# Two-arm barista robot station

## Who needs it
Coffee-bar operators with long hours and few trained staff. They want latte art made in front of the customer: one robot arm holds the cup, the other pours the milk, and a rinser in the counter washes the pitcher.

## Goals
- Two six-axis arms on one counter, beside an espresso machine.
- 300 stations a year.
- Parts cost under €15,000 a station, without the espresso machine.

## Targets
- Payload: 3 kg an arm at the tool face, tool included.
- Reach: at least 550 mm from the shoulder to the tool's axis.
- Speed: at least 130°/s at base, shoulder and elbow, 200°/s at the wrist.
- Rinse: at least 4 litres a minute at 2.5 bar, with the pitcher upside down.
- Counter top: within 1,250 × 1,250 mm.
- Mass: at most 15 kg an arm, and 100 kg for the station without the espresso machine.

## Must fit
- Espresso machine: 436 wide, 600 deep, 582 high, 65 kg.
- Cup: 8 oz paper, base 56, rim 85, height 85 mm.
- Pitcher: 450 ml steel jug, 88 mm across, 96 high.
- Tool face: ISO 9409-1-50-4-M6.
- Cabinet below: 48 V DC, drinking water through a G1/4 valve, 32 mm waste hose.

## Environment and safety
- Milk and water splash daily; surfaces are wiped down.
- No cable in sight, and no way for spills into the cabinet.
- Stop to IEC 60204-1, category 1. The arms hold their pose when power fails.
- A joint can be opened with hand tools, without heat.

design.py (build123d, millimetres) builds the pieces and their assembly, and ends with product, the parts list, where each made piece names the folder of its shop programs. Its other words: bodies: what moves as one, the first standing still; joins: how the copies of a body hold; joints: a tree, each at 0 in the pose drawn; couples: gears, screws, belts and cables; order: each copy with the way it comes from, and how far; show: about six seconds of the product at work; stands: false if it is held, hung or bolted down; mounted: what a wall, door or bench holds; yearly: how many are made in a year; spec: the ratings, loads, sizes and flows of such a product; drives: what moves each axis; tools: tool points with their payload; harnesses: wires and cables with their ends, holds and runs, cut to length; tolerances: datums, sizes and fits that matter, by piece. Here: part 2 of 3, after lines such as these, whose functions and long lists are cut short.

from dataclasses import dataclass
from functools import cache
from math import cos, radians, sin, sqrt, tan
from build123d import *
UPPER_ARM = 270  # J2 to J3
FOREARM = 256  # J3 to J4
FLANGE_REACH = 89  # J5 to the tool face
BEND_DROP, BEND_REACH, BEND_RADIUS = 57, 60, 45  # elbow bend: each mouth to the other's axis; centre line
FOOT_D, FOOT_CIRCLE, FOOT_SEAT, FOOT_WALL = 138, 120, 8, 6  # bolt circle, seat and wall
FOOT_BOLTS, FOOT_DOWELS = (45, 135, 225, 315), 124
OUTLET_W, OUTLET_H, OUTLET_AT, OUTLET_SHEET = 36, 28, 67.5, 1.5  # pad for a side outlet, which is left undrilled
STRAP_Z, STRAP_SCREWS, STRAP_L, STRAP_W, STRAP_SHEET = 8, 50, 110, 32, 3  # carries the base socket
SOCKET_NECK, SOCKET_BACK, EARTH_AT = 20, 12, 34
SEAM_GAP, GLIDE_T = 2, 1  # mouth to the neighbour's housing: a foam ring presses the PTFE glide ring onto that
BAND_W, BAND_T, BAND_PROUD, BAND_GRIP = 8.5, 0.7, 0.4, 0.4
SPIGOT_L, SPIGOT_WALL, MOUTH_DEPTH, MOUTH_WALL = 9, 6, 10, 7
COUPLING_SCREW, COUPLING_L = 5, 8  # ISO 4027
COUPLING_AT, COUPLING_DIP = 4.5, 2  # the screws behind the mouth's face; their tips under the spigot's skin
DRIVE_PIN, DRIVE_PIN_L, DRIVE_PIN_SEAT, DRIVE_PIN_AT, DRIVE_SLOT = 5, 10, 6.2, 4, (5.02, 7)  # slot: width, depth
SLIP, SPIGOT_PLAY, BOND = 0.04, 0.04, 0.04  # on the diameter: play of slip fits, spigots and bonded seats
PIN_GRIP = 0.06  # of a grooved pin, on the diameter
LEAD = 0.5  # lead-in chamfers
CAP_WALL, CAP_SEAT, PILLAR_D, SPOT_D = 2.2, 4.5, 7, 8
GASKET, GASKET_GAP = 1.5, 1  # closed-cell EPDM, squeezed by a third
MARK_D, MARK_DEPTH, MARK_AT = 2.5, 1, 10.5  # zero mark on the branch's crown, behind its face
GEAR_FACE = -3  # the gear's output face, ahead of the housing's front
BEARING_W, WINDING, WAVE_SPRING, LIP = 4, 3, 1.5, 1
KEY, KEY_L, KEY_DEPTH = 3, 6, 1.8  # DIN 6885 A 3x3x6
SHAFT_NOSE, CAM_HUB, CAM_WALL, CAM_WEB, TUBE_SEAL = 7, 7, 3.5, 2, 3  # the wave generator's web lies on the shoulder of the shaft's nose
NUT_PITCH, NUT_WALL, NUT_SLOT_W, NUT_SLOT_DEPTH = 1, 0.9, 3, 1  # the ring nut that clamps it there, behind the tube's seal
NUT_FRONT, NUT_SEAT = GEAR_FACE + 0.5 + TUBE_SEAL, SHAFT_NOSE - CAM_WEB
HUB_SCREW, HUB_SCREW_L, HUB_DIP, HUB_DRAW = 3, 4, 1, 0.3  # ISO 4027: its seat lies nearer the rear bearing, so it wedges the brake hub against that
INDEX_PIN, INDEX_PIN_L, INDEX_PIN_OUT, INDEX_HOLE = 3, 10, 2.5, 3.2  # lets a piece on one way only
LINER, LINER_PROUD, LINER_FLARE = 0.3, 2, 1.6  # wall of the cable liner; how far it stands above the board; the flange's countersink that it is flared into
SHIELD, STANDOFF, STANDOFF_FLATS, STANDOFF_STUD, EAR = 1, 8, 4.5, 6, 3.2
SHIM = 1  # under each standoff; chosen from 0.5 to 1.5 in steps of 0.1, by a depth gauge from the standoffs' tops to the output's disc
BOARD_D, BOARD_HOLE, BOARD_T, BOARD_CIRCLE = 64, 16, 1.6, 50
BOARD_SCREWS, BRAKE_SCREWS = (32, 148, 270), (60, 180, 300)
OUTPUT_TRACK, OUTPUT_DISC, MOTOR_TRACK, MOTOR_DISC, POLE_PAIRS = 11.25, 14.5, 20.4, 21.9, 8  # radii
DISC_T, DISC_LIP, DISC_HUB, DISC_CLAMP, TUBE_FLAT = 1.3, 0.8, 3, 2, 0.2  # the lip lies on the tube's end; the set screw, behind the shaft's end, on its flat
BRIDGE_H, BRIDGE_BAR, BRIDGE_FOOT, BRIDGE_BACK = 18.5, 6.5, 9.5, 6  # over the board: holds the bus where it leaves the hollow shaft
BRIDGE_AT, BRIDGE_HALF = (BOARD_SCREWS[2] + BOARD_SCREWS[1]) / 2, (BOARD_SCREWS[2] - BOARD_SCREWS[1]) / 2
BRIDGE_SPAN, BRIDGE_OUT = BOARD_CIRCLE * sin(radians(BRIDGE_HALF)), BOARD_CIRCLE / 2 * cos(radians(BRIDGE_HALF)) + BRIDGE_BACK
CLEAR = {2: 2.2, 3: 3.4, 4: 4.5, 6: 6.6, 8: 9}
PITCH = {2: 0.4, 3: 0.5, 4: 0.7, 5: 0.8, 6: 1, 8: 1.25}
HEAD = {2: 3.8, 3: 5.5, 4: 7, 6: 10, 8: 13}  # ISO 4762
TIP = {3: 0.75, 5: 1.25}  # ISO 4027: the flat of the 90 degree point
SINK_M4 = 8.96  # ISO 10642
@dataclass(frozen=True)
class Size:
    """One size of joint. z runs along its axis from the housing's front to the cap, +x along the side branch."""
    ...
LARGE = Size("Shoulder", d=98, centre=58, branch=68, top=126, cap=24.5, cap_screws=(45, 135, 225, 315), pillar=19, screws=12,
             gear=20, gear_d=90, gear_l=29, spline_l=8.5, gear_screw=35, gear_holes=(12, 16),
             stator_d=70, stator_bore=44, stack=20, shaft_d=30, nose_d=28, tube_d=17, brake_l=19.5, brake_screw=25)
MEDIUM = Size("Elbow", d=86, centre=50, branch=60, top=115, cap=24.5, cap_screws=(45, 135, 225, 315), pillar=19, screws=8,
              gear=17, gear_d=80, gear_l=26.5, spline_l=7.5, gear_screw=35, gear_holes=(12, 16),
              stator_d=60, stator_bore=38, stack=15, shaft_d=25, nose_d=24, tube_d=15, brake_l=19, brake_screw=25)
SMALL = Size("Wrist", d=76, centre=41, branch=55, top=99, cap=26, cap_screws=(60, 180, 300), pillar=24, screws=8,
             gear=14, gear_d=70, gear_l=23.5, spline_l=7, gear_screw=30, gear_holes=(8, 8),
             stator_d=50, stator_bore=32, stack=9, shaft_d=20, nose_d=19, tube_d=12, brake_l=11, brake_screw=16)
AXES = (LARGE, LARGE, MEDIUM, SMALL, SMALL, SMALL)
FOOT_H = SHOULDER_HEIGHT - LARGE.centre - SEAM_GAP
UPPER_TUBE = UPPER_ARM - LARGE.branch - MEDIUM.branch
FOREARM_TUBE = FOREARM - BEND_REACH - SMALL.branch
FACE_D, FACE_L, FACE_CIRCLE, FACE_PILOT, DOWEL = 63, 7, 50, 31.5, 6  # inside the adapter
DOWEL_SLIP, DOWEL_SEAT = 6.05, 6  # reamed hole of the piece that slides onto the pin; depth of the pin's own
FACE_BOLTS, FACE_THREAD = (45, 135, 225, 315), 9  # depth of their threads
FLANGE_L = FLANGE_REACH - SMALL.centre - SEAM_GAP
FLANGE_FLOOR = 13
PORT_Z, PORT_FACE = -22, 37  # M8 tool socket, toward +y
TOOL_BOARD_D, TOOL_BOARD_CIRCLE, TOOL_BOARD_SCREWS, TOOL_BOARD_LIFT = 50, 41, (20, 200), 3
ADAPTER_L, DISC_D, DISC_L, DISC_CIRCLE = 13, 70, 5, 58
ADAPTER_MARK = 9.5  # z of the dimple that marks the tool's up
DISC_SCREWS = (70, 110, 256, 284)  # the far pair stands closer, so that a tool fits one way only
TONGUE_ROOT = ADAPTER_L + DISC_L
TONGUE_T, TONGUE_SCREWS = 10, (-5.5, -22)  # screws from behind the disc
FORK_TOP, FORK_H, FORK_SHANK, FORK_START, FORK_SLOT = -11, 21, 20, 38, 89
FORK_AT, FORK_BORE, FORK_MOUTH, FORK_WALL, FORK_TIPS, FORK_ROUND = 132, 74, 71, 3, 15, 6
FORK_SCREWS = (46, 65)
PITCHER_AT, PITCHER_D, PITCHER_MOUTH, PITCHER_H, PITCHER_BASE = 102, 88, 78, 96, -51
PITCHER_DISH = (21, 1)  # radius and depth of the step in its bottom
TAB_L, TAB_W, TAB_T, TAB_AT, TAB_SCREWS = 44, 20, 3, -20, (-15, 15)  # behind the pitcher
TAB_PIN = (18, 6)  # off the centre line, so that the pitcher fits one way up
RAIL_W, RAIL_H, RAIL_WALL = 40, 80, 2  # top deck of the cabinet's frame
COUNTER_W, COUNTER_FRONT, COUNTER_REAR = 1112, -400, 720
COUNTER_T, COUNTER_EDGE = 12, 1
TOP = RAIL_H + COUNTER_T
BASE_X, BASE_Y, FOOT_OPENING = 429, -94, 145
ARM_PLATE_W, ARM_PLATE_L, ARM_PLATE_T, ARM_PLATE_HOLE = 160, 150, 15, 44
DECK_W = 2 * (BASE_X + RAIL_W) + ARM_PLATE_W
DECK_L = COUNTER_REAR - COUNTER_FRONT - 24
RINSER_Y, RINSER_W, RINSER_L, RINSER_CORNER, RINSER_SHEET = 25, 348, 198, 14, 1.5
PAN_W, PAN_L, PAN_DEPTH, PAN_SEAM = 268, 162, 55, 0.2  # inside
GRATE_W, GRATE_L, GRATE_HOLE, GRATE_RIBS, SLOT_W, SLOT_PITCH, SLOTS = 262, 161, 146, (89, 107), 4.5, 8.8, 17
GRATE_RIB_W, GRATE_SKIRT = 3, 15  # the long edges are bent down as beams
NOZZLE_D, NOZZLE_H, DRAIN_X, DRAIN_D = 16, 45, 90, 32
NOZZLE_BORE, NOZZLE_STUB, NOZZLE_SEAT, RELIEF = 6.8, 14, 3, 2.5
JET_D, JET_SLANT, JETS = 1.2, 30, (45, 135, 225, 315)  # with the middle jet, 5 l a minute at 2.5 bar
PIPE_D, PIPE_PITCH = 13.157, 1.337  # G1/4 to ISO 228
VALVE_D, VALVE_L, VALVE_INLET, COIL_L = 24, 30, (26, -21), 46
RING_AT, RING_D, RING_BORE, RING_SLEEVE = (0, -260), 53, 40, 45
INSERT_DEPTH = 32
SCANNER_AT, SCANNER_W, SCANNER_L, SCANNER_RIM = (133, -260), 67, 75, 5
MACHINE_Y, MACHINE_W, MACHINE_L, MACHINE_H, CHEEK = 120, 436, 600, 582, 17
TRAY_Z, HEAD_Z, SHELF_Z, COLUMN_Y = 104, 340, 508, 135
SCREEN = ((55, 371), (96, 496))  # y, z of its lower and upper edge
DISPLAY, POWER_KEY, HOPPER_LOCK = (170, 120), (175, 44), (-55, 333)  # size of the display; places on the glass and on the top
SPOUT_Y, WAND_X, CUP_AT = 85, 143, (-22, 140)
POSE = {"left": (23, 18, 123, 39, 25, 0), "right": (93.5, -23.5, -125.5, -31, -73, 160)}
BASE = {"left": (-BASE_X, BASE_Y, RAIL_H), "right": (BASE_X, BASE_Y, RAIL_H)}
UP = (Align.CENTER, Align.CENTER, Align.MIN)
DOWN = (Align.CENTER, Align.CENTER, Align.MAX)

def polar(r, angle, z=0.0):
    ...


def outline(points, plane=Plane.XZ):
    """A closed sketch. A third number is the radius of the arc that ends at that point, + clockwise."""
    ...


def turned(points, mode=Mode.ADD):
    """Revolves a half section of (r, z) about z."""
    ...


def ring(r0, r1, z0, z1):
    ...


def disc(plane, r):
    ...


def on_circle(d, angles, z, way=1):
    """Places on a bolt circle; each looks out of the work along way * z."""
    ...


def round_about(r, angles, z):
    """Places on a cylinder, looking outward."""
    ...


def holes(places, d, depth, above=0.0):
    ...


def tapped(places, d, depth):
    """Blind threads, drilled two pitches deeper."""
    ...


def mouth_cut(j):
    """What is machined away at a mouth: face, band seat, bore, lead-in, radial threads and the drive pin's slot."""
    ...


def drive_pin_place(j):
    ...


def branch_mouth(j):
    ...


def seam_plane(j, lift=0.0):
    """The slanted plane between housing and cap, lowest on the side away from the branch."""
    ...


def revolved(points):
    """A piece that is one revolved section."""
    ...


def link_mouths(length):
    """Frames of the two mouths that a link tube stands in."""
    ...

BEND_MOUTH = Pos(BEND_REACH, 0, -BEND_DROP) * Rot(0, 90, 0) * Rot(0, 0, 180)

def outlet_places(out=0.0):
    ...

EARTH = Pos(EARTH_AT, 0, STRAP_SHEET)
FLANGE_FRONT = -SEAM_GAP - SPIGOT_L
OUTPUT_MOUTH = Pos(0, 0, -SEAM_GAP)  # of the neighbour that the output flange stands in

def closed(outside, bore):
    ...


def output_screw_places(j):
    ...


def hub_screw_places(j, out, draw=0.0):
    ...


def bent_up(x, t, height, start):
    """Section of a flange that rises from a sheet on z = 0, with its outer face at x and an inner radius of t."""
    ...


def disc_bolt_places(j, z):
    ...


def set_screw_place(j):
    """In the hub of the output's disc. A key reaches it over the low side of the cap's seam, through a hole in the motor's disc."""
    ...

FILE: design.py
def make_output_encoder_ring(j):
    """Pushed home, until its lip lies on the tube's end."""
    r, low, under = j.tube_d / 2, j.z_tail + 0.5, j.z_disc - DISC_T
    with BuildPart() as carrier:
        turned([(r, low), (r + DISC_HUB, low), (r + DISC_HUB, under), (OUTPUT_DISC, under), (OUTPUT_DISC, j.z_disc), (r - 0.9, j.z_disc), (r - 0.9, j.z_tube), (r, j.z_tube)])
        holes([set_screw_place(j)], 2, DISC_HUB + 1, above=1)
    return carrier.part


def make_cable_liner(j):
    """Keeps the twisting bus off the edges of flange, output tube and board; the slack loop rides on its flared mouth."""
    outside, inside, throat, top = j.tube_d / 2 - 1 - BOND / 2, j.tube_d / 2 - 1 - LINER, FLANGE_FRONT + LINER_FLARE, j.z_board + BOARD_T + LINER_PROUD
    return revolved([(inside + LINER_FLARE, FLANGE_FRONT), (outside + LINER_FLARE, FLANGE_FRONT), (outside, throat), (outside, top), (inside, top), (inside, throat)])


def make_wave_spring(j):
    return revolved(ring(j.bearing_r - 1.5, j.bearing_r - 0.1, 0, WAVE_SPRING))


def bearing_ring(bore, outside, outer):
    r0, r1, mid = bore / 2, outside / 2, BEARING_W / 2
    if outer:
        return revolved([(r1, 0), (r1, BEARING_W), (r1 - 1, BEARING_W), (r1 - 1, mid + 0.83), (r1 - 0.6, mid + 0.83), (r1 - 0.6, mid - 0.83), (r1 - 1, mid - 0.83), (r1 - 1, 0)])
    return revolved([(r0, 0), (r0, BEARING_W), (r0 + 1.1, BEARING_W), (r0 + 1.1, mid + 0.8), (r1 - 0.63, mid + 0.8), (r1 - 0.63, mid - 0.8), (r0 + 1.1, mid - 0.8), (r0 + 1.1, 0)])


def make_motor_bearing(j, outer):
    return bearing_ring(j.shaft_d, j.shaft_d + 7, outer)


def make_tube_bearing(j, outer):
    return bearing_ring(j.tube_d, j.tube_d + 6, outer)


def lip_seal(r, rim, width):
    return revolved([(r, 0.5), (r + 0.7, 0.5), (r + 1.3, width - 1), (rim - 1, width - 1), (rim - 1, 0), (rim, 0), (rim, width), (r + 0.6, width), (r, 1.2)])


def make_shaft_seal(j):
    return lip_seal(j.nose_r, j.bearing_r, BEARING_W)


def make_tube_seal(j):
    return lip_seal(j.tube_d / 2 + 0.5, j.tube_d / 2 + 3.5, TUBE_SEAL)


def make_key():
    with BuildPart() as key:
        with BuildSketch(Plane.YZ):
            SlotOverall(KEY_L, KEY, rotation=90)
        extrude(amount=KEY)
    return key.part


# ---------------------------------------------------------------- standard parts
def make_o_ring(bore):
    with BuildPart() as o_ring:
        Torus(bore / 2 + 0.5, 0.5)
    return o_ring.part


def socket_screw(d, length, head, key):
    top = max(p[1] for p in head)
    with BuildPart() as screw:
        turned([(0, -length), (d / 2, -length), *head, (0, top)])
        with BuildSketch(Plane.XY.offset(top)):
            RegularPolygon(key / 2, 6, major_radius=False)
        extrude(amount=-0.4 * d, mode=Mode.SUBTRACT)
    return screw.part


@cache
def make_cap_screw(d, length):
    return socket_screw(d, length, [(d / 2, 0), (HEAD[d] / 2, 0), (HEAD[d] / 2, d)], {2: 1.5, 3: 2.5, 4: 3, 6: 5, 8: 6}[d])


@cache
def make_countersunk_screw(d, length):
    return socket_screw(d, length, [(d / 2, -0.62 * d), (1.12 * d, 0)], {3: 2, 4: 2.5}[d])


def make_button_screw():
    return socket_screw(3, 6, [(1.5, 0), (2.85, 0), (2.85, 0.25), (1.3, 1.65, -3)], 2)


def make_set_screw():
    with BuildPart() as screw:
        turned([(0, -DISC_HUB), (0.76, -DISC_HUB), (1, 0.24 - DISC_HUB), (1, 0), (0, 0)])
        with BuildSketch():
            RegularPolygon(0.45, 6, major_radius=False)
        extrude(amount=-1.2, mode=Mode.SUBTRACT)
    return screw.part


def make_cone_screw(d, length):
    with BuildPart() as screw:
        turned([(0, -length), (TIP[d] / 2, -length), (d / 2, (d - TIP[d]) / 2 - length), (d / 2, 0), (0, 0)])
        with BuildSketch():
            RegularPolygon(d / 4, 6, major_radius=False)
        extrude(amount=-0.4 * d, mode=Mode.SUBTRACT)
    return screw.part


def make_dowel(d, length, grooved=None):
    r, end = d / 2, d / 10
    ridges = [(r, grooved[0]), (r + PIN_GRIP / 2, grooved[0] + end), (r + PIN_GRIP / 2, grooved[1] - end), (r, grooved[1])] if grooved else []
    return revolved([(0, 0), (r - end, 0), (r, end), *ridges, (r, length - end), (r - end, length), (0, length)])


def make_standoff():
    with BuildPart() as standoff:
        with BuildSketch():
            RegularPolygon(STANDOFF_FLATS / 2, 6, major_radius=False)
        extrude(amount=STANDOFF)
        Cylinder(1.5, STANDOFF_STUD, align=DOWN)
        holes([Pos(0, 0, STANDOFF)], 3, STANDOFF_STUD)
    return standoff.part


def make_shim():
    return revolved(ring(1.55, 3, 0, SHIM))


def make_spacer():
    return revolved(ring(1.6, 3, 0, TOOL_BOARD_LIFT))


def panel_socket(flats, collar, section):
    """A round socket whose hexagon stands on the panel at z = 0."""
    with BuildPart() as socket:
        with BuildSketch():
            RegularPolygon(flats / 2, 6, major_radius=False)
        extrude(amount=collar)
        turned(section)
    return socket.part


def make_base_socket():
    return panel_socket(25, 4, [(0, -SOCKET_BACK), (SOCKET_NECK / 2, -SOCKET_BACK), (SOCKET_NECK / 2, 2), (11.5, 2), (11.5, 22), (10, 22), (10, 8), (0, 8)])


def make_socket_nut():
    with BuildPart() as nut:
        with BuildSketch():
            RegularPolygon(24 / 2, 6, major_radius=False)
            Circle(SOCKET_NECK / 2, mode=Mode.SUBTRACT)
        extrude(amount=3)
    return nut.part


def make_tool_socket():
    return panel_socket(10, 2.5, [(0, -8), (4, -8), (4, 2), (4.8, 2), (4.8, 8), (4, 8.8), (0, 8.8)])


# ---------------------------------------------------------------- tool flange and tools
FLANGE_MOUTH = Pos(0, 0, -FLANGE_L) * Rot(180, 0, 0)
FLANGE_INSIDE = Pos(0, 0, -FLANGE_FLOOR) * Rot(180, 0, 0)
PORT = round_about(PORT_FACE, [90], PORT_Z)[0]


def tool_flange_profile():
    j, back, boss = SMALL, -FLANGE_L, (FACE_D - SLIP) / 2
    outside = [(j.seat_r, back), (j.seat_r, back + BAND_W), (j.r, back + BAND_W), (j.r, -FACE_L - LEAD), (j.r - LEAD, -FACE_L), (boss, -FACE_L), (boss, -LEAD), (boss - LEAD, 0)]
    room = [(j.mouth_r + LEAD, back), (j.mouth_r, back + LEAD), (j.mouth_r, -FLANGE_FLOOR), (0, -FLANGE_FLOOR)]
    pilot = [(0, -6), (FACE_PILOT / 2, -6), (FACE_PILOT / 2, -LEAD), (FACE_PILOT / 2 + LEAD, 0)]
    return outside, room + pilot


def make_tool_flange():
    with BuildPart() as flange:
        turned(closed(*tool_flange_profile()))
        add(FLANGE_MOUTH * mouth_cut(SMALL), mode=Mode.SUBTRACT)
        tapped(on_circle(FACE_CIRCLE, FACE_BOLTS, 0), 6, FACE_THREAD)
        holes(on_circle(FACE_CIRCLE, [0], 0), DOWEL, DOWEL_SEAT)
        tapped([FLANGE_INSIDE * p for p in on_circle(TOOL_BOARD_CIRCLE, TOOL_BOARD_SCREWS, 0)], 3, 6.5)
        holes([PORT], 12, 0, above=2)
        holes([PORT], 8, MOUTH_WALL)
    return flange.part


def adapter_profile():
    r, back = SMALL.r, 0.3 - FACE_L
    outside = [(r - LEAD, back), (r, back + LEAD), (r, ADAPTER_L - 1), (r - 1, ADAPTER_L)]
    return outside, [(FACE_D / 2 + LEAD, back), (FACE_D / 2, back + LEAD), (FACE_D / 2, 0), (FACE_PILOT / 2, 0), (FACE_PILOT / 2, ADAPTER_L - LEAD), (FACE_PILOT / 2 + LEAD, ADAPTER_L)]


ADAPTER_DIMPLE = round_about(SMALL.r, [0], ADAPTER_MARK)


def make_adapter():
    with BuildPart() as adapter:
        turned(closed(*adapter_profile()))
        holes(on_circle(FACE_CIRCLE, FACE_BOLTS, ADAPTER_L), 11, ADAPTER_L / 2)
        holes(on_circle(FACE_CIRCLE, FACE_BOLTS, ADAPTER_L), CLEAR[6], ADAPTER_L)
        holes(on_circle(FACE_CIRCLE, [0], ADAPTER_L), DOWEL_SLIP, ADAPTER_L)
        tapped(on_circle(DISC_CIRCLE, DISC_SCREWS, ADAPTER_L), 4, 8.5)
        holes(ADAPTER_DIMPLE, MARK_D, MARK_DEPTH, above=1)
    return adapter.part


def tool_disc_profile():
    pilot = (FACE_PILOT - SLIP) / 2
    return [(pilot - LEAD, -2), (pilot, LEAD - 2), (pilot, 0), (DISC_D / 2, 0), (DISC_D / 2, DISC_L - 1), (DISC_D / 2 - 1, DISC_L)], [(0, -2), (0, DISC_L)]


def countersunk(places, depth):
    """Holes for flush ISO 10642 M4 screws."""
    with Locations(*places):
        Cone(CLEAR[4] / 2, SINK_M4 / 2, (SINK_M4 - CLEAR[4]) / 2, align=DOWN, mode=Mode.SUBTRACT)
    holes(places, CLEAR[4], depth)


def tongue_screw_places(roots):
    """In the disc's frame: one head lies in its pilot, one in its back."""
    return [Pos(x, 0, -2 if abs(x) < FACE_PILOT / 2 else 0) * Rot(180, 0, 0) for x in roots]


def make_tool_disc(roots):
    with BuildPart() as tool_disc:
        turned(closed(*tool_disc_profile()))
        countersunk(on_circle(DISC_CIRCLE, DISC_SCREWS, DISC_L), DISC_L)
        countersunk(tongue_screw_places(roots), DISC_L + 2)
    return tool_disc.part


# A tongue lies flat: x runs out from the tool face, y is the tool's up.
TONGUE = Location(Plane((0, 0, 0), x_dir=(0, 0, 1), z_dir=(0, 1, 0)))
FORK_MIDDLE = FORK_TOP - FORK_H / 2
FORK_TONGUE = dict(edge=[(TONGUE_ROOT, FORK_TOP - FORK_H), (79, FORK_TOP - FORK_H), (79, FORK_TOP), (49, FORK_TOP), (TONGUE_ROOT, 7)],
                   bores=[(x, FORK_MIDDLE, CLEAR[4]) for x in FORK_SCREWS] + [(31, -11, 3), (25, -13, 2)], roots=TONGUE_SCREWS)
PITCHER_TONGUE = dict(edge=[(TONGUE_ROOT, -6), (38, -6), (60, TAB_AT - 11), (PITCHER_AT + 23, TAB_AT - 11), (PITCHER_AT + 23, TAB_AT + 11), (76, TAB_AT + 11), (34, 27), (TONGUE_ROOT, 27)],
                      bores=[(PITCHER_AT + x, TAB_AT, CLEAR[4]) for x in TAB_SCREWS], roots=[-y for y in TONGUE_SCREWS],
                      pins=[Pos(PITCHER_AT + TAB_PIN[0], TAB_AT + TAB_PIN[1], TONGUE_T / 2)])


def root_places(roots):
    return [Pos(TONGUE_ROOT, y, 0) * Rot(0, -90, 0) for y in roots]


def tongue(edge, bores, roots, pins=()):
    with BuildPart() as blade:
        extrude(outline(edge, Plane.XY), TONGUE_T / 2, both=True)
        for x, y, d in bores:
            holes([Pos(x, y, TONGUE_T / 2)], d, TONGUE_T)
        tapped(root_places(roots), 4, 12)
        for pin in pins:
            holes([pin], INDEX_PIN, INDEX_PIN_L - INDEX_PIN_OUT)
    return blade.part


def make_fork_tongue():
    return tongue(**FORK_TONGUE)


def make_pitcher_tongue():
    return tongue(**PITCHER_TONGUE)


def fork_sketch():
    """The cup fork from above: x runs out from the tool face."""
    with BuildSketch(mode=Mode.PRIVATE) as plan:
        with Locations((FORK_AT, 0)):
            Circle(FORK_BORE / 2 + FORK_WALL)
        with Locations(((FORK_START + FORK_AT) / 2, 0)):
            Rectangle(FORK_AT - FORK_START, FORK_SHANK)
        fillet(plan.vertices().filter_by_position(Axis.X, FORK_SLOT, FORK_AT), 6)
        with Locations((FORK_AT, 0)):
            Circle(FORK_BORE / 2, mode=Mode.SUBTRACT)  # an 8 oz paper cup (base 56, rim 85, 85 high) hangs in it
            Rectangle(FORK_BORE, FORK_MOUTH, align=(Align.MIN, Align.CENTER), mode=Mode.SUBTRACT)  # the cup's lowest 49 mm pass the mouth
        SlotOverall(2 * FORK_SLOT, TONGUE_T + 0.1, mode=Mode.SUBTRACT)
        split(bisect_by=Plane.YZ.offset(FORK_AT + FORK_TIPS), keep=Keep.BOTTOM)
    return plan.sketch


def fork_screw_places():
    return [Pos(x, -FORK_SHANK / 2, 0) * Rot(90, 0, 0) for x in FORK_SCREWS]


def make_cup_fork():
    with BuildPart() as fork:
        extrude(fork_sketch(), FORK_H / 2, both=True)
        with BuildSketch(Plane.XZ):
            with Locations(((FORK_START + FORK_AT + FORK_TIPS) / 2, 0)):
                RectangleRounded(FORK_AT + FORK_TIPS - FORK_START, FORK_H, FORK_ROUND)
        extrude(amount=FORK_BORE, both=True, mode=Mode.INTERSECT)
        countersunk(fork_screw_places(), FORK_SHANK / 2)
        holes(fork_screw_places(), 4, FORK_SHANK)
    return fork.part


def make_pitcher():
    """A bought 450 ml milk jug, standing on z = 0 with its spout toward +y."""
    with BuildPart() as pitcher:
        for wall, mode in ((0, Mode.ADD), (0.8, Mode.SUBTRACT)):
            r, (dish, rise) = PITCHER_D / 2 - wall, PITCHER_DISH
            turned([(0, wall + rise), (dish - 3, wall + rise), (dish, wall), (PITCHER_D / 2 - 14, wall), (r, 14, wall - 14), (r, 44), (PITCHER_MOUTH / 2 - wall, PITCHER_H), (0, PITCHER_H)], mode)
            loft([disc(Plane((0, y, z)), size - wall) for y, z, size in ((34, 46, 5), (38, PITCHER_H, 12))], mode=mode)
    return pitcher.part


def tab_sketch():
    """A saddle that lies on the jug with its whole face, and is welded all round."""
    r = PITCHER_D / 2
    horn = TAB_T + r - sqrt(r**2 - (TAB_L / 2) ** 2)
    return outline([(-TAB_L / 2, 0), (TAB_L / 2, 0), (TAB_L / 2, horn), (-TAB_L / 2, horn, r)], Plane.XY)


def tab_screw_places():
    return [Pos(x, 0, 0) * Rot(90, 0, 0) for x in TAB_SCREWS]


TAB_PIN_PLACE = Pos(TAB_PIN[0], 0, -TAB_PIN[1]) * Rot(90, 0, 0)


def make_pitcher_tab():
    with BuildPart() as tab:
        extrude(tab_sketch(), TAB_W / 2, both=True)
        holes(tab_screw_places(), 4, 9)
        holes([TAB_PIN_PLACE], CLEAR[3], INDEX_PIN_OUT + 0.5)
    return tab.part


# ---------------------------------------------------------------- counter, deck and rinser
def make_counter():
    with BuildPart() as counter:
        with BuildSketch():
            with Locations((0, (COUNTER_FRONT + COUNTER_REAR) / 2)):
                RectangleRounded(COUNTER_W, COUNTER_REAR - COUNTER_FRONT, 10)
            with Locations((-BASE_X, BASE_Y), (BASE_X, BASE_Y)):
                Circle(FOOT_OPENING / 2, mode=Mode.SUBTRACT)
            with Locations((0, RINSER_Y)):
                RectangleRounded(PAN_W + 12, PAN_L + 12, 7, mode=Mode.SUBTRACT)
            with Locations(RING_AT):
                Circle(RING_SLEEVE / 2 + 0.1, mode=Mode.SUBTRACT)
            with Locations(SCANNER_AT):
                RectangleRounded(SCANNER_W - 2 * SCANNER_RIM + 1, SCANNER_L - 2 * SCANNER_RIM + 1, 7, mode=Mode.SUBTRACT)
        extrude(amount=COUNTER_T)
        chamfer(counter.faces().sort_by(Axis.Z)[-1].outer_wire().edges(), COUNTER_EDGE)
    return counter.part


def rail(length):
    with BuildPart() as tube:
        with BuildSketch(Plane.YZ):
            RectangleRounded(RAIL_W, RAIL_H, 2 * RAIL_WALL)
            RectangleRounded(RAIL_W - 2 * RAIL_WALL, RAIL_H - 2 * RAIL_WALL, RAIL_WALL, mode=Mode.SUBTRACT)
        extrude(amount=length / 2, both=True)
    return tube.part


def make_cross_rail():
    return rail(DECK_W)


def make_long_rail():
    return rail(DECK_L - 2 * RAIL_W)


def make_arm_plate():
    with BuildPart() as plate:
        Box(ARM_PLATE_W, ARM_PLATE_L, ARM_PLATE_T, align=DOWN)
        Hole(ARM_PLATE_HOLE / 2)
        holes(on_circle(FOOT_CIRCLE, FOOT_BOLTS, 0), 8, ARM_PLATE_T)
        holes(on_circle(FOOT_DOWELS, (0, 180), 0), DOWEL, DOWEL_SEAT)
    return plate.part


def make_rinser_frame():
    with BuildPart() as frame:
        with BuildSketch():
            RectangleRounded(RINSER_W, RINSER_L, RINSER_CORNER)
            RectangleRounded(PAN_W, PAN_L, 1.5, mode=Mode.SUBTRACT)
        extrude(amount=RINSER_SHEET)
    return frame.part


def make_rinser_pan():
    """A folded tray. Its corner seams and their reliefs are TIG welded shut; the beads are not drawn"""
    t = RINSER_SHEET
    with BuildPart() as pan:
        Box(PAN_W - 2 * t - 2, PAN_L - 2 * t - 2, t, align=UP)
        for turn, (out, along) in zip((0, 90, 180, 270), 2 * [(PAN_W, PAN_L), (PAN_L, PAN_W)]):
            extrude(outline(bent_up(out / 2 + t, t, PAN_DEPTH + t, out / 2 - 5), Plane.XZ.rotated((0, 0, turn))), along / 2 - t - 1, both=True)
            extrude(outline(ring(out / 2, out / 2 + t, 2 * t + 0.5, PAN_DEPTH + t), Plane.XZ.rotated((0, 0, turn))), along / 2 - PAN_SEAM, both=True)
        holes([Pos(0, 0, t)], NOZZLE_D + 0.2, t)
        holes([Pos(DRAIN_X, 0, t)], DRAIN_D - 4, t)
    return pan.part


def grate_sketch():
    with BuildSketch(mode=Mode.PRIVATE) as slots:
        with GridLocations(1, SLOT_PITCH, 1, SLOTS):
            Rectangle(GRATE_W - 14, SLOT_W)
        Circle(GRATE_HOLE / 2 + 4, mode=Mode.SUBTRACT)
        for r in GRATE_RIBS:
            add(disc(Plane.XY, r + GRATE_RIB_W / 2) - disc(Plane.XY, r - GRATE_RIB_W / 2), mode=Mode.SUBTRACT)
    with BuildSketch(mode=Mode.PRIVATE) as sketch:
        Rectangle(GRATE_W - 5 * RINSER_SHEET, GRATE_L - 5 * RINSER_SHEET)
        Circle(GRATE_HOLE / 2, mode=Mode.SUBTRACT)
        add(slots.sketch, mode=Mode.SUBTRACT)
    return sketch.sketch


# Turn, size across, size along and height of each leg and each skirt.
GRATE_EDGES = [*[(turn, GRATE_L, GRATE_W, GRATE_SKIRT) for turn in (90, 270)], *[(turn, GRATE_W, GRATE_L, PAN_DEPTH + RINSER_SHEET) for turn in (0, 180)]]


def make_rinser_grate():
    """Drawn face down; it stands in the pan on its two bent ends."""
    with BuildPart() as grate:
        extrude(grate_sketch(), RINSER_SHEET)
        for turn, out, along, height in GRATE_EDGES:
            edge = bent_up(out / 2, RINSER_SHEET, height, out / 2 - 5)
            extrude(outline(edge, Plane.XZ.rotated((0, 0, turn))), (along - 5 * RINSER_SHEET) / 2, both=True)
    return grate.part


def nozzle_profile():
    """The valve is screwed onto its G1/4 stub; the bore ends in the drill's point, under the jets."""
    r, pipe, root, bore, neck, rim = NOZZLE_D / 2, PIPE_D / 2, 5.5, NOZZLE_BORE / 2, -NOZZLE_SEAT - RELIEF, NOZZLE_H - 3
    outside = [(root, -NOZZLE_STUB), (pipe, 1 - NOZZLE_STUB), (pipe, neck), (root, neck), (root, -NOZZLE_SEAT), (r, -NOZZLE_SEAT), (r, 0),
               (r + 3, 0), (r + 3, 3), (r, 3), (r, rim), (r - 3 / tan(radians(JET_SLANT)), NOZZLE_H)]
    return outside, [(bore, -NOZZLE_STUB), (bore, rim), (0, rim + bore * tan(radians(20))), (0, NOZZLE_H)]


def jet_places():
    middle = NOZZLE_D / 2 - 1.5 / tan(radians(JET_SLANT))
    return [Pos(0, 0, NOZZLE_H), *[Rot(0, 0, a) * Pos(middle, 0, NOZZLE_H - 1.5) * Rot(0, JET_SLANT, 0) for a in JETS]]


def drain_profile():
    r = DRAIN_D / 2
    return [(r - LEAD, -22), (r, LEAD - 22), (r, -2), (r + 3, -2), (r + 3, 0)], [(r - 2, -22), (r - 2, 0)]


def sensor_ring_profile():
    sleeve, bore = RING_SLEEVE / 2, RING_BORE / 2
    return [(sleeve - LEAD, -COUNTER_T), (sleeve, LEAD - COUNTER_T), (sleeve, 0), (RING_D / 2, 0), (RING_D / 2, 1), (RING_D / 2 - 1.5, 2.5)], [(bore, -COUNTER_T), (bore, 1), (bore + 1.5, 2.5)]


def make_rinser_nozzle():
    with BuildPart() as nozzle:
        turned(closed(*nozzle_profile()))
        holes(jet_places(), JET_D, 6)
    return nozzle.part


VALVE_PORTS = [Pos(0, 0, -NOZZLE_SEAT), Pos(0, *VALVE_INLET) * Rot(-90, 0, 0)]
COIL_END = Pos(-COIL_L, 0, VALVE_INLET[1]) * Rot(0, -90, 0)


def make_rinser_valve():
    """A bought angle valve, in the nozzle's frame."""
    with BuildPart() as valve:
        for place, d, length in zip((*VALVE_PORTS, COIL_END), (VALVE_D, 18, 22), (VALVE_L, VALVE_INLET[0], COIL_L)):
            with Locations(place):
                Cylinder(d / 2, length, align=DOWN)
        holes(VALVE_PORTS, PIPE_D, 12)
        holes(VALVE_PORTS[:1], 6, 22)
        holes(VALVE_PORTS[1:], 5, VALVE_INLET[0])
    return valve.part


def make_rinser_drain():
    """Takes a 32 mm waste hose. That hose and the valve's supply belong to the cabinet, which is left out"""
    return revolved(closed(*drain_profile()))


def make_sensor_ring():
    return revolved(closed(*sensor_ring_profile()))


def make_cup_sensor():
    return revolved(ring(0, RING_BORE / 2 - 0.05, -INSERT_DEPTH, -2))


def make_scanner():
    with BuildPart() as scanner:
        with BuildSketch():
            RectangleRounded(SCANNER_W, SCANNER_L, 2)
        extrude(amount=2.5)
        with BuildSketch():
            RectangleRounded(SCANNER_W - 2 * SCANNER_RIM, SCANNER_L - 2 * SCANNER_RIM, 7)
        extrude(amount=-INSERT_DEPTH)
        with BuildSketch(Plane.XY.offset(2.5)):
            Rectangle(SCANNER_W - 16, SCANNER_L - 18)
        extrude(amount=-10, taper=25, mode=Mode.SUBTRACT)
        holes([Pos(0, 0, -7.5)], 32, 3)
    return scanner.part


# ---------------------------------------------------------------- the espresso machine, bought whole: its outside only
INSIDE_W = MACHINE_W - 2 * CHEEK


def across(points, width):
    """A side view of (y, z), drawn out to both sides."""
    extrude(outline(points, Plane.YZ), width / 2, both=True)


def make_machine_body():
    with BuildPart() as body:
        across([(2, 46), (MACHINE_L - 5, 46), (MACHINE_L - 5, 535), (565, MACHINE_H - 4), (322, MACHINE_H - 4), (322, SHELF_Z), (100, SHELF_Z),
                *SCREEN[::-1], (58, 352), (COLUMN_Y, HEAD_Z), (COLUMN_Y, TRAY_Z), (2, TRAY_Z)], INSIDE_W)
        with Locations((0, COLUMN_Y, TRAY_Z)):
            Box(204, 24, HEAD_Z - TRAY_Z - 8, align=UP, mode=Mode.SUBTRACT)
        with Locations((0, COLUMN_Y / 2, TRAY_Z)):
            with GridLocations(1, 9, 1, 13):
                Box(INSIDE_W - 30, 4, 6, mode=Mode.SUBTRACT)  # drip grid
        with BuildSketch(Plane((0, COLUMN_Y / 2, TRAY_Z))):  # seam round the grid
            Rectangle(INSIDE_W - 14, COLUMN_Y - 11)
            Rectangle(INSIDE_W - 17, COLUMN_Y - 14, mode=Mode.SUBTRACT)
        extrude(amount=-3, mode=Mode.SUBTRACT)
        with Locations((0, 9, TRAY_Z)):  # finger slot of the grid
            Box(52, 5, 12, mode=Mode.SUBTRACT)
        with Locations((0, COLUMN_Y, TRAY_Z + 1), (0, 322, SHELF_Z + 1), (0, 104, SHELF_Z)):  # seams of the drip tray and the cup shelf
            Box(INSIDE_W, 2, 2, mode=Mode.SUBTRACT)
        with BuildSketch(Plane.XZ.offset(-60)):  # brow under the screen
            Polygon((-INSIDE_W / 2, 370), (-INSIDE_W / 2, 352), (-108, 338), (-78, 345), (78, 345), (108, 338), (INSIDE_W / 2, 352), (INSIDE_W / 2, 370), align=None)
        extrude(amount=8)
        with Locations((0, SPOUT_Y, 292)):  # coffee outlet
            Cylinder(49, 16, align=UP)
            with Locations((0, 18, -14)):
                Cylinder(14, 72, align=UP)
        with BuildSketch(Plane.XZ.offset(-SPOUT_Y - 8)):
            with Locations((0, 262)):
                Ellipse(30, 22)
                Ellipse(17, 11, mode=Mode.SUBTRACT)
                Rectangle(62, 24, align=(Align.CENTER, Align.MAX), mode=Mode.SUBTRACT)
        extrude(amount=10, both=True)
        with Locations((-WAND_X, SPOUT_Y, 250), (WAND_X, SPOUT_Y, 250)):  # hot water and milk wands
            Cylinder(6, 102, align=UP)
        with Locations((-WAND_X, SPOUT_Y, 248)):
            Cylinder(9, 18, align=UP)
            Cylinder(5, 5, align=DOWN)
        with Locations((*HOPPER_LOCK, MACHINE_H - 4)):  # catch of the hopper lids
            Box(50, 18, 16, align=UP)
    return body.part


def make_machine_cheek():
    with BuildPart() as cheek:
        across([(24, 0), (60, 0), (76, 24), (524, 24), (540, 0), (580, 0), (MACHINE_L, 40), (MACHINE_L, 540), (570, MACHINE_H), (240, MACHINE_H),
                (94, SHELF_Z + 4), (50, 356), (COLUMN_Y - 5, 312), (COLUMN_Y - 5, TRAY_Z + 8), (0, TRAY_Z + 4), (0, 36)], CHEEK)
        chamfer(cheek.faces().filter_by(Axis.X).edges(), 2)
        for side in (-1, 1):  # the panel in its frame
            panel = [(190, 140), (545, 140), (545, 490), (160, 490), (120, 380), (190, 330)]
            extrude(outline(panel, Plane.YZ.offset(side * CHEEK / 2)), 3, both=True, mode=Mode.SUBTRACT)
    return cheek.part


def make_machine_screen():
    with BuildPart() as screen:
        across([*SCREEN, *[(y - 2, z + 0.6) for y, z in SCREEN[::-1]]], INSIDE_W)
        glass = screen.faces().sort_by(SortBy.AREA)[-2:].sort_by(Axis.Y)[0]
        with BuildSketch(Plane(glass.center(), x_dir=(1, 0, 0), z_dir=glass.normal_at())):  # edges of the display and the power key
            Rectangle(DISPLAY[0] + 2, DISPLAY[1] + 2)
            Rectangle(*DISPLAY, mode=Mode.SUBTRACT)
            with Locations(POWER_KEY):
                Circle(7)
                Circle(5.5, mode=Mode.SUBTRACT)
        extrude(amount=-0.4, mode=Mode.SUBTRACT)
    return screen.part


def make_machine_panel():
    with BuildPart() as panel:
        with Locations((0, COLUMN_Y + 8, TRAY_Z)):
            Box(204, 8, HEAD_Z - TRAY_Z - 8, align=UP)
    return panel.part


def make_machine_light():
    with BuildPart() as strip:
        Box(3, 8, HEAD_Z - TRAY_Z - 8, align=UP)
    return strip.part

def make_machine_plinth():
    with BuildPart() as plinth:
        across(ring(45, MACHINE_L - 30, 0, 46), INSIDE_W)
    return plinth.part


def make_machine_hopper():
    with BuildPart() as lid:
        with BuildSketch():
            RectangleRounded(170, 200, 40)
        extrude(amount=6)
    return lid.part


def make_paper_cup():
    return revolved([(0, 5), (27.8, 5), (27.2, 0), (28, 0), (40.5, 82), (42.5, 82), (42.5, 85), (40.2, 85), (28, 6), (0, 6)])


# ---------------------------------------------------------------- where the joints stand
@dataclass
class Joint:
    """One of the twelve joints: the frames of its housing and of its output."""

    side: str
    number: int
    size: Size
    housing: Location
    output: Location
    copies: dict = None

    name = property(lambda k: f"{k.side} J{k.number}")
    rotor_body = property(lambda k: f"{k.name} rotor")
    # At J1 and J2 the housing turns on its output; from J3 on it carries the next link.
    housing_body = property(lambda k: link(k.side, k.number - (k.number > 2)))
    output_body = property(lambda k: link(k.side, k.number - (k.number <= 2)))


def arm_joints(side, angles):
    q1, q2, q3, q4, q5, q6 = angles
    spin = lambda angle: Rot(0, 0, angle)
    neighbour = lambda j: branch_mouth(j) * Pos(0, 0, SEAM_GAP)
    o1 = Pos(*BASE[side]) * Pos(0, 0, FOOT_H + SEAM_GAP)
    h1 = o1 * spin(q1)
    o2 = h1 * neighbour(LARGE)
    h2 = o2 * spin(180 + q2)
    h3 = h2 * Pos(UPPER_ARM, 0, LARGE.centre - MEDIUM.centre) * spin(180)
    o3 = h3 * spin(180 + q3)
    h4 = o3 * Pos(FOREARM, 0, SMALL.centre - SEAM_GAP - BEND_DROP) * Rot(0, 180, 0)
    o4 = h4 * spin(180 - q4)
    h5 = o4 * neighbour(SMALL).inverse()
    o5 = h5 * spin(180 - q5)
    h6 = o5 * neighbour(SMALL).inverse()
    o6 = h6 * spin(-q6)
    frames = ((h1, o1), (h2, o2), (h3, o3), (h4, o4), (h5, o5), (h6, o6))
    return [Joint(side, n + 1, AXES[n], *pair) for n, pair in enumerate(frames)]


def tool_face(joint):
    return joint.output * Pos(0, 0, SMALL.centre - FLANGE_REACH) * Rot(180, 0, 0)


ARMS = {side: arm_joints(side, POSE[side]) for side in POSE}
JOINTS = [*ARMS["left"], *ARMS["right"]]


# ---------------------------------------------------------------- copies, joins and the order of assembly
PLACES, BODIES, JOINS, ORDER = {}, {"station": []}, [], []


def put(piece, place, body="station"):
    """Notes one more copy of a piece, and gives its name."""
    PLACES.setdefault(piece, []).append(place)
    copy = f"{piece}-{len(PLACES[piece])}"
    BODIES.setdefault(body, []).append(copy)
    return copy


def copies(piece, shape):
    return [place * shape for place in PLACES[piece]]


def point(frame, *at):
    return [round(v, 4) for v in (frame * Pos(*at)).position]


def way(frame, *along):
    return [round(v, 6) for v in (frame * Pos(*along)).position - frame.position]


def step(what, frame=None, side=1, travel=30):
    """A step of the order: what comes along the frame's z, from that side."""
    what = [what] if isinstance(what, str) else list(what)
    return {"put": what} if frame is None else {"put": what, "from": way(frame, 0, 0, side), "travel": travel}


def group(name, *steps):
    ORDER.append({"group": name, "steps": list(steps)})
    return "@" + name


def join(kind, *pairs):
    JOINS.extend([a, b, kind] for a, b in pairs)


def link(side, number):
    return f"{side} {('', 'shoulder', 'upper arm', 'forearm', 'wrist 1', 'wrist 2', 'tool')[number]}" if number else "station"


def drive_pin(j, mouth, spigot, body):
    """The step that presses a coupling's pin into its spigot."""
    place = mouth * drive_pin_place(j)
    pin = put("Drive pin", place * Pos(0, 0, -DRIVE_PIN_SEAT), body)
    join("press", (pin, spigot))
    return step(pin, place, 1, 12)


def bridge_place(j):
    return Rot(0, 0, BRIDGE_AT) * Pos(BRIDGE_OUT, 0, j.z_board + BOARD_T + BRIDGE_H / 2) * Rot(0, -90, 0)


def build_joint(k):
    """Places all pieces of a joint and builds it aside; the cap comes later.
    It opens by its screws: with the output's encoder disc off, flange and tube draw out and bare the gear's screws; gear and motor follow."""
    j, h, o, name = k.size, k.housing, k.output, k.name
    fixed = lambda piece, z=0.0: put(f"{j.name} {piece}", h * Pos(0, 0, z), k.housing_body)
    output = lambda piece, z=0.0: put(f"{j.name} {piece}", o * Pos(0, 0, z), k.output_body)
    spinning = lambda piece, z=0.0: put(f"{j.name} {piece}", h * Pos(0, 0, z), k.rotor_body)
    on_housing = lambda piece, places: [put(piece, h * p, k.housing_body) for p in places]

    housing, case, plate, stator, brake = map(fixed, ("housing", "motor housing", "bearing plate", "motor stator", "brake"))
    shield, spring = fixed("shield plate", j.z_shield), fixed("wave spring", j.z_front - WAVE_SPRING)
    shaft, rotor, brake_hub, brake_disc, motor_ring, cam = map(spinning, ("motor shaft", "motor rotor", "brake hub", "brake disc", "motor encoder ring", "wave generator"))
    flange, liner = map(output, ("output flange", "cable liner"))
    tube, output_ring = [put(f"{j.name} {piece}", h, k.output_body) for piece in ("output tube", "output encoder ring")]  # the tube is bonded at any angle; zero is taught
    clamp = step(put("Set screw, thread lock", h * set_screw_place(j), k.output_body), h * set_screw_place(j), 1, 4)
    hub_screws = [step(put("Hub screw, thread lock", h * p, k.rotor_body), h * p, 1, 6) for p in hub_screw_places(j, HUB_SCREW_L - HUB_DIP)]
    disc_screws = [put("Screw M2x6, thread lock", h * p, k.rotor_body) for p in disc_bolt_places(j, j.z_tail)]
    gear = [fixed("flexspline"), fixed("crossed roller outer ring"), output("crossed roller inner ring"), output("circular spline")]
    front, rear = [(spinning("motor bearing inner ring", z), fixed("motor bearing outer ring", z)) for z in (j.z_front, j.z_floor)]
    tail = output("tube bearing inner ring", j.z_tail - BEARING_W), spinning("tube bearing outer ring", j.z_tail - BEARING_W)
    seal, tube_seal, nut = fixed("shaft seal", j.z_seal), spinning("tube seal", GEAR_FACE + 0.5), spinning("shaft nut, thread lock")
    rear_o_ring, front_o_ring = fixed("rear O-ring", j.z_plate - 0.4), output("front O-ring", GEAR_FACE + 0.4)
    keys = [put("Key", h * Pos(r - KEY_DEPTH, 0, z), k.rotor_body) for r, z in j.keys]
    index, = on_housing("Index pin", on_circle(j.gear_circle, j.index, j.z_case - INDEX_PIN_OUT))
    board, bridge = put("Drive board", h * Pos(0, 0, j.z_board), k.housing_body), put("Cable bridge", h * bridge_place(j), k.housing_body)
    shims = on_housing("Shim", on_circle(BOARD_CIRCLE, BOARD_SCREWS, j.z_shield + SHIELD))
    standoffs = on_housing("Standoff", on_circle(BOARD_CIRCLE, BOARD_SCREWS, j.z_board - STANDOFF))
    board_screws = on_housing("Screw M3x6, thread lock", on_circle(BOARD_CIRCLE, BOARD_SCREWS[:1], j.z_board + BOARD_T)
                              + on_circle(BOARD_CIRCLE, BOARD_SCREWS[1:], j.z_board + BOARD_T + SHIELD))
    brake_screws = on_housing(f"Screw M3x{j.brake_screw}, thread lock", on_circle(j.brake_circle, BRAKE_SCREWS, j.z_shield + SHIELD))
    gear_screws = on_housing(f"Screw M3x{j.gear_screw}, thread lock", on_circle(j.gear_circle, j.bolts, j.z_race, -1))
    output_screws = [put("Screw M3x20, thread lock", o * p, k.output_body) for p in output_screw_places(j)]

    join("glue", (stator, case), (rotor, shaft), (rear[1], case), (tail[1], shaft), (tube, flange), (liner, tube))  # retaining compound, cyanoacrylate on the liner
    join("press", (front[0], shaft), (rear[0], shaft), (seal, plate), (tube_seal, cam), (index, case), *[(key, shaft) for key in keys])  # the keys sit in P9 seats

    spindle = group(f"{name} spindle", step(shaft), step(rotor, h, -1, 70), step(front, h, -1, 40), step(rear, h, 1, 40), step(tail, h))
    front_plate = group(f"{name} front plate", step(plate), step(seal, h, -1), step(spring, h))
    output_disc = group(f"{name} output disc", step(output_ring), clamp)
    motor = group(f"{name} motor", step(case), step(index, h, -1), step(stator, h, -1, 40), step(spindle, h, -1, 80), step(front_plate, h, -1, 40),
                  {"put": keys, "from": way(h, 1, 0, 0), "travel": 45}, step(brake_hub, h), *hub_screws,
                  step((brake, brake_disc), h, 1, 40), step(shield, h), step(brake_screws, h, 1, 40), step(motor_ring, h), step(disc_screws, h))
    reducer = group(f"{name} gear", step(gear), step(rear_o_ring, h), step(front_o_ring, h, -1))
    hub = group(f"{name} output", step(tube), step(flange, h, -1), drive_pin(j, o * OUTPUT_MOUTH, flange, k.output_body), step(liner, h, -1, 120),
                step(output("seam gasket", -GLIDE_T - GASKET), h, 1, 120), step(output("glide ring"), h, 1, 120))
    k.copies = dict(board=board, stator=stator, rotor=rotor, brake=brake, shield=shield, bridge=bridge, cam=cam, driven=gear[0 if k.number <= 2 else 3])
    return group(name, step(housing), step(motor, h, -1, 110), step(reducer, h, -1, 40), step(gear_screws, h, -1, 50),
                 step(cam, h, -1), step(nut, h, -1), step(tube_seal, h, -1), step(hub, h, -1, 120),
                 step(output_screws, h, -1), step(output_disc, h, 1, 50), step(shims, h, 1, 50), step(standoffs, h, 1, 50),
                 step(board, h, 1, 50), step(bridge, h, 1, 50), step(board_screws, h, 1, 50))


def couple(j, mouth, body):
    """Drives a coupling's radial screws. The band is a closed ring that waits on the housing and is then slid over them; "opened" stands for that"""
    places = [mouth * p for p in round_about(j.spigot_r - COUPLING_DIP + COUPLING_L, j.coupling, -COUPLING_AT)]
    screws = [step(put("Coupling screw, thread lock", place, body), place, 1, 12) for place in places]
    return [*screws, {"put": [put(f"{j.name} band", mouth, body)], "in_place": "opened"}]


def build_link(piece, sizes, length, seat, body):
    """Steps that pin a link tube and set it in its first mouth."""
    tube = put(piece, seat, body)
    pinned = group(f"{body} tube", step(tube), *[drive_pin(j, seat * mouth, tube, body) for j, mouth in zip(sizes, link_mouths(length))])
    return [step(pinned, seat, 1, 15), *couple(sizes[0], seat, body)]


def build_foot(k):
    """Steps that set J1 on its foot. The socket's leads then go up through the open foot, plugs first, and its strap is screwed in."""
    base = Pos(*BASE[k.side])
    under, front = base * Pos(0, 0, STRAP_Z - STRAP_SHEET), base * Pos(0, -OUTLET_AT, 0) * Rot(90, 0, 0)
    foot, strap, joint = put("Foot", base), put("Socket strap", under), build_joint(k)
    socket, nut, earth = put("Base socket", under * Rot(180, 0, 0)), put("Socket nut", base * Pos(0, 0, STRAP_Z)), put("Earth screw", under * EARTH)
    inlet = group(f"{k.side} inlet", step(strap), step(socket, base, -1), step(nut, base), step(earth, base))
    k.copies.update(foot=foot, socket=socket, earth=earth)
    return [step(foot), step(put("Outlet cover", front), front), step([put("Outlet screw, thread lock", base * p) for p in outlet_places(OUTLET_SHEET)], front),
            step(joint, base, 1, 15), *couple(LARGE, k.output * OUTPUT_MOUTH, k.output_body), step(inlet, base, -1),
            step([put("Screw M3x10, thread lock", under * p) for p in on_circle(2 * STRAP_SCREWS, (0, 180), 0, -1)], base, -1)]


def build_tool_flange(k):
    face, body = tool_face(k), k.output_body
    floor = face * FLANGE_INSIDE
    flange, socket, dowel = put("Tool flange", face, body), put("Tool socket", face * PORT, body), put("Dowel", face * Pos(FACE_CIRCLE / 2, 0, -DOWEL_SEAT), body)
    board = put("Tool board", floor * Pos(0, 0, TOOL_BOARD_LIFT), body)
    on_floor = lambda piece, z: [put(piece, floor * p, body) for p in on_circle(TOOL_BOARD_CIRCLE, TOOL_BOARD_SCREWS, z)]
    join("press", (dowel, flange))
    k.copies.update(tool_board=board, tool_socket=socket, tool_flange=flange)
    return group(f"{k.side} tool flange", step(flange), step(dowel, face), step(on_floor("Spacer", 0), floor, 1, 40), step(board, floor, 1, 40),
                 step(on_floor("Screw M3x10, thread lock", TOOL_BOARD_LIFT + BOARD_T), floor, 1, 45), step(socket, face * PORT))


def build_tool(k):
    face, body, cup = tool_face(k), k.output_body, k.side == "left"
    screws = lambda piece, frame, places: [put(piece, frame * p, body) for p in places]
    seat, flat = face * Pos(0, 0, ADAPTER_L), face * TONGUE
    kind, blade = ("Fork", FORK_TONGUE) if cup else ("Pitcher", PITCHER_TONGUE)
    arm = put(f"{kind} tongue", flat, body)
    holder = group(f"{k.side} tongue", step(put(f"{kind} tool disc", seat, body)), step(arm, face),
                   step(screws("Tongue screw, thread lock", seat, tongue_screw_places(blade["roots"])), face, -1))
    steps = [step(put("Adapter", face, body), face, 1, 15), step(screws("Adapter screw, thread lock", face, on_circle(FACE_CIRCLE, FACE_BOLTS, ADAPTER_L / 2)), face),
             step(holder, face, 1, 10), step(screws("Disc screw, thread lock", seat, on_circle(DISC_CIRCLE, DISC_SCREWS, DISC_L)), face, 1, 15)]
    if cup:
        fork = flat * Pos(0, FORK_MIDDLE, 0) * Rot(-90, 0, 0)
        return [*steps, step(put("Cup fork", fork, body), face, 1, 50), step(screws("Fork screw, thread lock", fork, fork_screw_places()), flat)]
    back = flat * Pos(PITCHER_AT, TAB_AT, TONGUE_T / 2)
    tab = put("Pitcher tab", back * Rot(90, 0, 0), body)
    pitcher = put("Pitcher", face * Pos(PITCHER_BASE, TONGUE_T / 2 + TAB_T + PITCHER_D / 2, PITCHER_AT) * Rot(0, 90, 0), body)
    pin = put("Index pin", flat * blade["pins"][0] * Pos(0, 0, INDEX_PIN_OUT - INDEX_PIN_L), body)
    join("weld", (tab, pitcher))  # TIG
    join("press", (pin, arm))
    jug = group("pitcher", step(pitcher), step(tab, flat, -1))
    return [*steps, step(pin, flat), step(jug, flat, 1, 10), step(screws("Pitcher screw, thread lock", back, [Pos(x, 0, -TONGUE_T) * Rot(180, 0, 0) for x in TAB_SCREWS]), flat, -1, 15)]


def by_branch(k):
    """Steps that set a joint's branch on the spigot before it."""
    mouth = k.housing * branch_mouth(k.size)
    return [step(build_joint(k), mouth, -1, 15), *couple(k.size, mouth, k.housing_body)]


def cap_steps(k):
    j, h, body = k.size, k.housing, k.housing_body
    screws = [put(f"Cap screw M3x{j.top - seat + 1}, nylon patch", h * Pos(polar(j.pillar_at, angle, j.top - CAP_SEAT)), body) for angle, seat in j.pillars]
    return [step(put(f"{j.name} gasket", h * seam_plane(j).location, body), h), step(put(f"{j.name} cap", h, body), h), step(screws, h, 1, 40)]


def build_arm(side, plate):
    """The arm is built and wired on the bench from the foot out, bolted to its plate, sealed in and capped."""
    k1, k2, k3, k4, k5, k6 = ARMS[side]
    base, bend = Pos(*BASE[side]), k3.output * OUTPUT_MOUTH
    arm = group(f"{side} arm", *build_foot(k1), step(build_joint(k2), k2.output, 1, 15), *couple(LARGE, k2.output * OUTPUT_MOUTH, k2.output_body),
                *build_link("Upper arm tube", (LARGE, MEDIUM), UPPER_TUBE, k2.housing * branch_mouth(LARGE), k2.housing_body), *by_branch(k3),
                step(put("Elbow bend", bend, k3.output_body), bend, -1, 15), *couple(MEDIUM, bend, k3.output_body),
                *build_link("Forearm tube", (SMALL, SMALL), FOREARM_TUBE, bend * BEND_MOUTH, k3.output_body), *by_branch(k4), *by_branch(k5), *by_branch(k6),
                step(build_tool_flange(k6), k6.output, -1, 15), *couple(SMALL, k6.output * OUTPUT_MOUTH, k6.output_body), *build_tool(k6))
    seal, bolts = put("Foot seal", base), [put("Foot bolt, thread lock", base * p) for p in on_circle(FOOT_CIRCLE, FOOT_BOLTS, FOOT_SEAT)]
    join("glue", *[(seal, wetted) for wetted in (k1.copies["foot"], "Counter-1", plate, *bolts)], (plate, "Counter-1"))
    ORDER.extend([step(arm, base, 1, 60), *[step(bolt, base) for bolt in bolts],
                  {"put": [seal], "in_place": "poured"}, *[s for k in ARMS[side] for s in cap_steps(k)]])


def build_station():
    level, middle = Location(), (COUNTER_FRONT + COUNTER_REAR) / 2
    cross = [put("Cross rail", Pos(0, middle + end * (DECK_L - RAIL_W) / 2, RAIL_H / 2)) for end in (-1, 1)]
    ORDER.append(step(cross[0]))
    bearers = [put("Long rail", Pos(side * (MACHINE_W - CHEEK) / 2, middle, RAIL_H / 2) * Rot(0, 0, 90)) for side in (-1, 1)]  # under the espresso machine
    join("weld", *[(bearer, other) for bearer in bearers for other in cross])
    ORDER.append(step(bearers, level, 1, 90))
    dowels = []
    for x, y, z in BASE.values():
        rails = [put("Long rail", Pos(x + side * (ARM_PLATE_W + RAIL_W) / 2, middle, RAIL_H / 2) * Rot(0, 0, 90)) for side in (-1, 1)]
        plate = put("Arm plate", Pos(x, y, z))
        pins = [put("Dowel", Pos(x, y, z) * p) for p in on_circle(FOOT_DOWELS, (0, 180), -DOWEL_SEAT)]
        join("weld", *[(r, other) for r in rails for other in (*cross, plate)])  # MAG fillets
        join("press", *[(pin, plate) for pin in pins])
        ORDER.extend([step(rails, level, 1, 90), step(plate, level)])
        dowels += pins
        bearers += rails
    counter = put("Counter", Pos(0, 0, RAIL_H))
    ORDER.extend([step(cross[1], level, 1, 90), step(dowels, level), step(counter, level)])

    floor = Pos(0, RINSER_Y, TOP - PAN_DEPTH)
    frame, pan = put("Rinser frame", Pos(0, RINSER_Y, TOP)), put("Rinser pan", floor * Pos(0, 0, -RINSER_SHEET))
    nozzle, drain = put("Rinser nozzle", floor), put("Rinser drain", floor * Pos(DRAIN_X, 0, -RINSER_SHEET))
    grate = put("Rinser grate", Pos(0, RINSER_Y, TOP + RINSER_SHEET) * Rot(180, 0, 0))
    bezel, sensor, scanner = put("Sensor ring", Pos(*RING_AT, TOP)), put("Cup sensor", Pos(*RING_AT, TOP)), put("Code reader", Pos(*SCANNER_AT, TOP))
    join("weld", (frame, pan), (nozzle, pan), (drain, pan))  # TIG
    join("glue", *[(counter, r) for r in cross + bearers], (frame, counter), (bezel, counter), (sensor, bezel), (scanner, counter))  # silicone
    join("rests", (grate, pan))
    rinser = group("rinser", step(pan), step(nozzle, level, 1, 80), step(drain, level, -1), step(frame, level), step(put("Rinser valve", floor), level, -1))
    ORDER.extend([step(rinser, level, 1, 90), step(grate, level, 1, 80), step((bezel, scanner), level, 1, 40), step(sensor, level, 1, 40)])


def set_down_machine():
    at = Pos(0, MACHINE_Y, TOP)
    parts = [put(f"Espresso machine {name}", at) for name in ("plinth", "body", "screen", "panel")]
    parts += [put("Espresso machine cheek", at * Pos(side * (MACHINE_W - CHEEK) / 2, 0, 0)) for side in (-1, 1)]
    parts += [put("Espresso machine hopper", at * Pos(side * 95, 445, MACHINE_H - 4)) for side in (-1, 1)]
    parts += [put("Espresso machine light", at * Pos(side * 100.5, COLUMN_Y, TRAY_Z)) for side in (-1, 1)]
    cup = put("Paper cup", at * Pos(*CUP_AT, SHELF_Z))
    join("rests", (parts[0], "Counter-1"), (cup, parts[1]))
    ORDER.extend([step(parts, at), step(cup, at, 1, 100)])


build_station()
build_arm("left", "Arm plate-1")
build_arm("right", "Arm plate-2")
set_down_machine()


# ---------------------------------------------------------------- what each piece is
WHITE, GOLD, GREY = "#eeeff3 paint", "#b39660 paint", "#59616b rubber"
ALU, HARD_ALU, CAST_ALU, STAINLESS, STEEL = "aluminium 6061-T6", "aluminium 7075-T6", "aluminium A356", "stainless steel 304", "mild steel S235"
MACHINE = "Eversys Cameo espresso machine"
# Catalogue figures: grams of gear, motor and brake; the motor's watts; the brake's N m.
CATALOGUE = {LARGE: (810, 440, 340, 200, 1.2), MEDIUM: (570, 260, 240, 150, 0.6), SMALL: (410, 130, 110, 80, 0.3)}


def thread(place, d, depth, pitch=None, male=False):
    return {"male": male, "d": d, "pitch": pitch or PITCH[d], "from": point(place, 0, 0, 0), "to": point(place, 0, 0, -depth)}


def nut_threads(j, front, rear, male=False):
    return [thread(Pos(0, 0, rear), j.nut_thread, rear - front, NUT_PITCH, male)]


def made(material, finish, *names, **more):
    return {name: {"folder": name.split(",")[0].lower().replace(" ", "_"), "material": material, "finish": finish, **more} for name in names}


def bought(name, grams, finish="steel", material="steel", **more):
    return {"bought": name, "grams": round(grams, 1), "finish": finish, "material": material, **more}


def cone_screw(d, length, grams):
    return bought(f"set screw with cone point ISO 4027 M{d}x{length}, 45H, zinc flake", grams, "zinc steel", threads=[thread(Location(), d, length - (d - TIP[d]) / 2, male=True)])


def nut_piece(j):
    return made(STAINLESS, "stainless steel", f"{j.name} shaft nut, thread lock", threads=nut_threads(j, NUT_FRONT, NUT_SEAT))
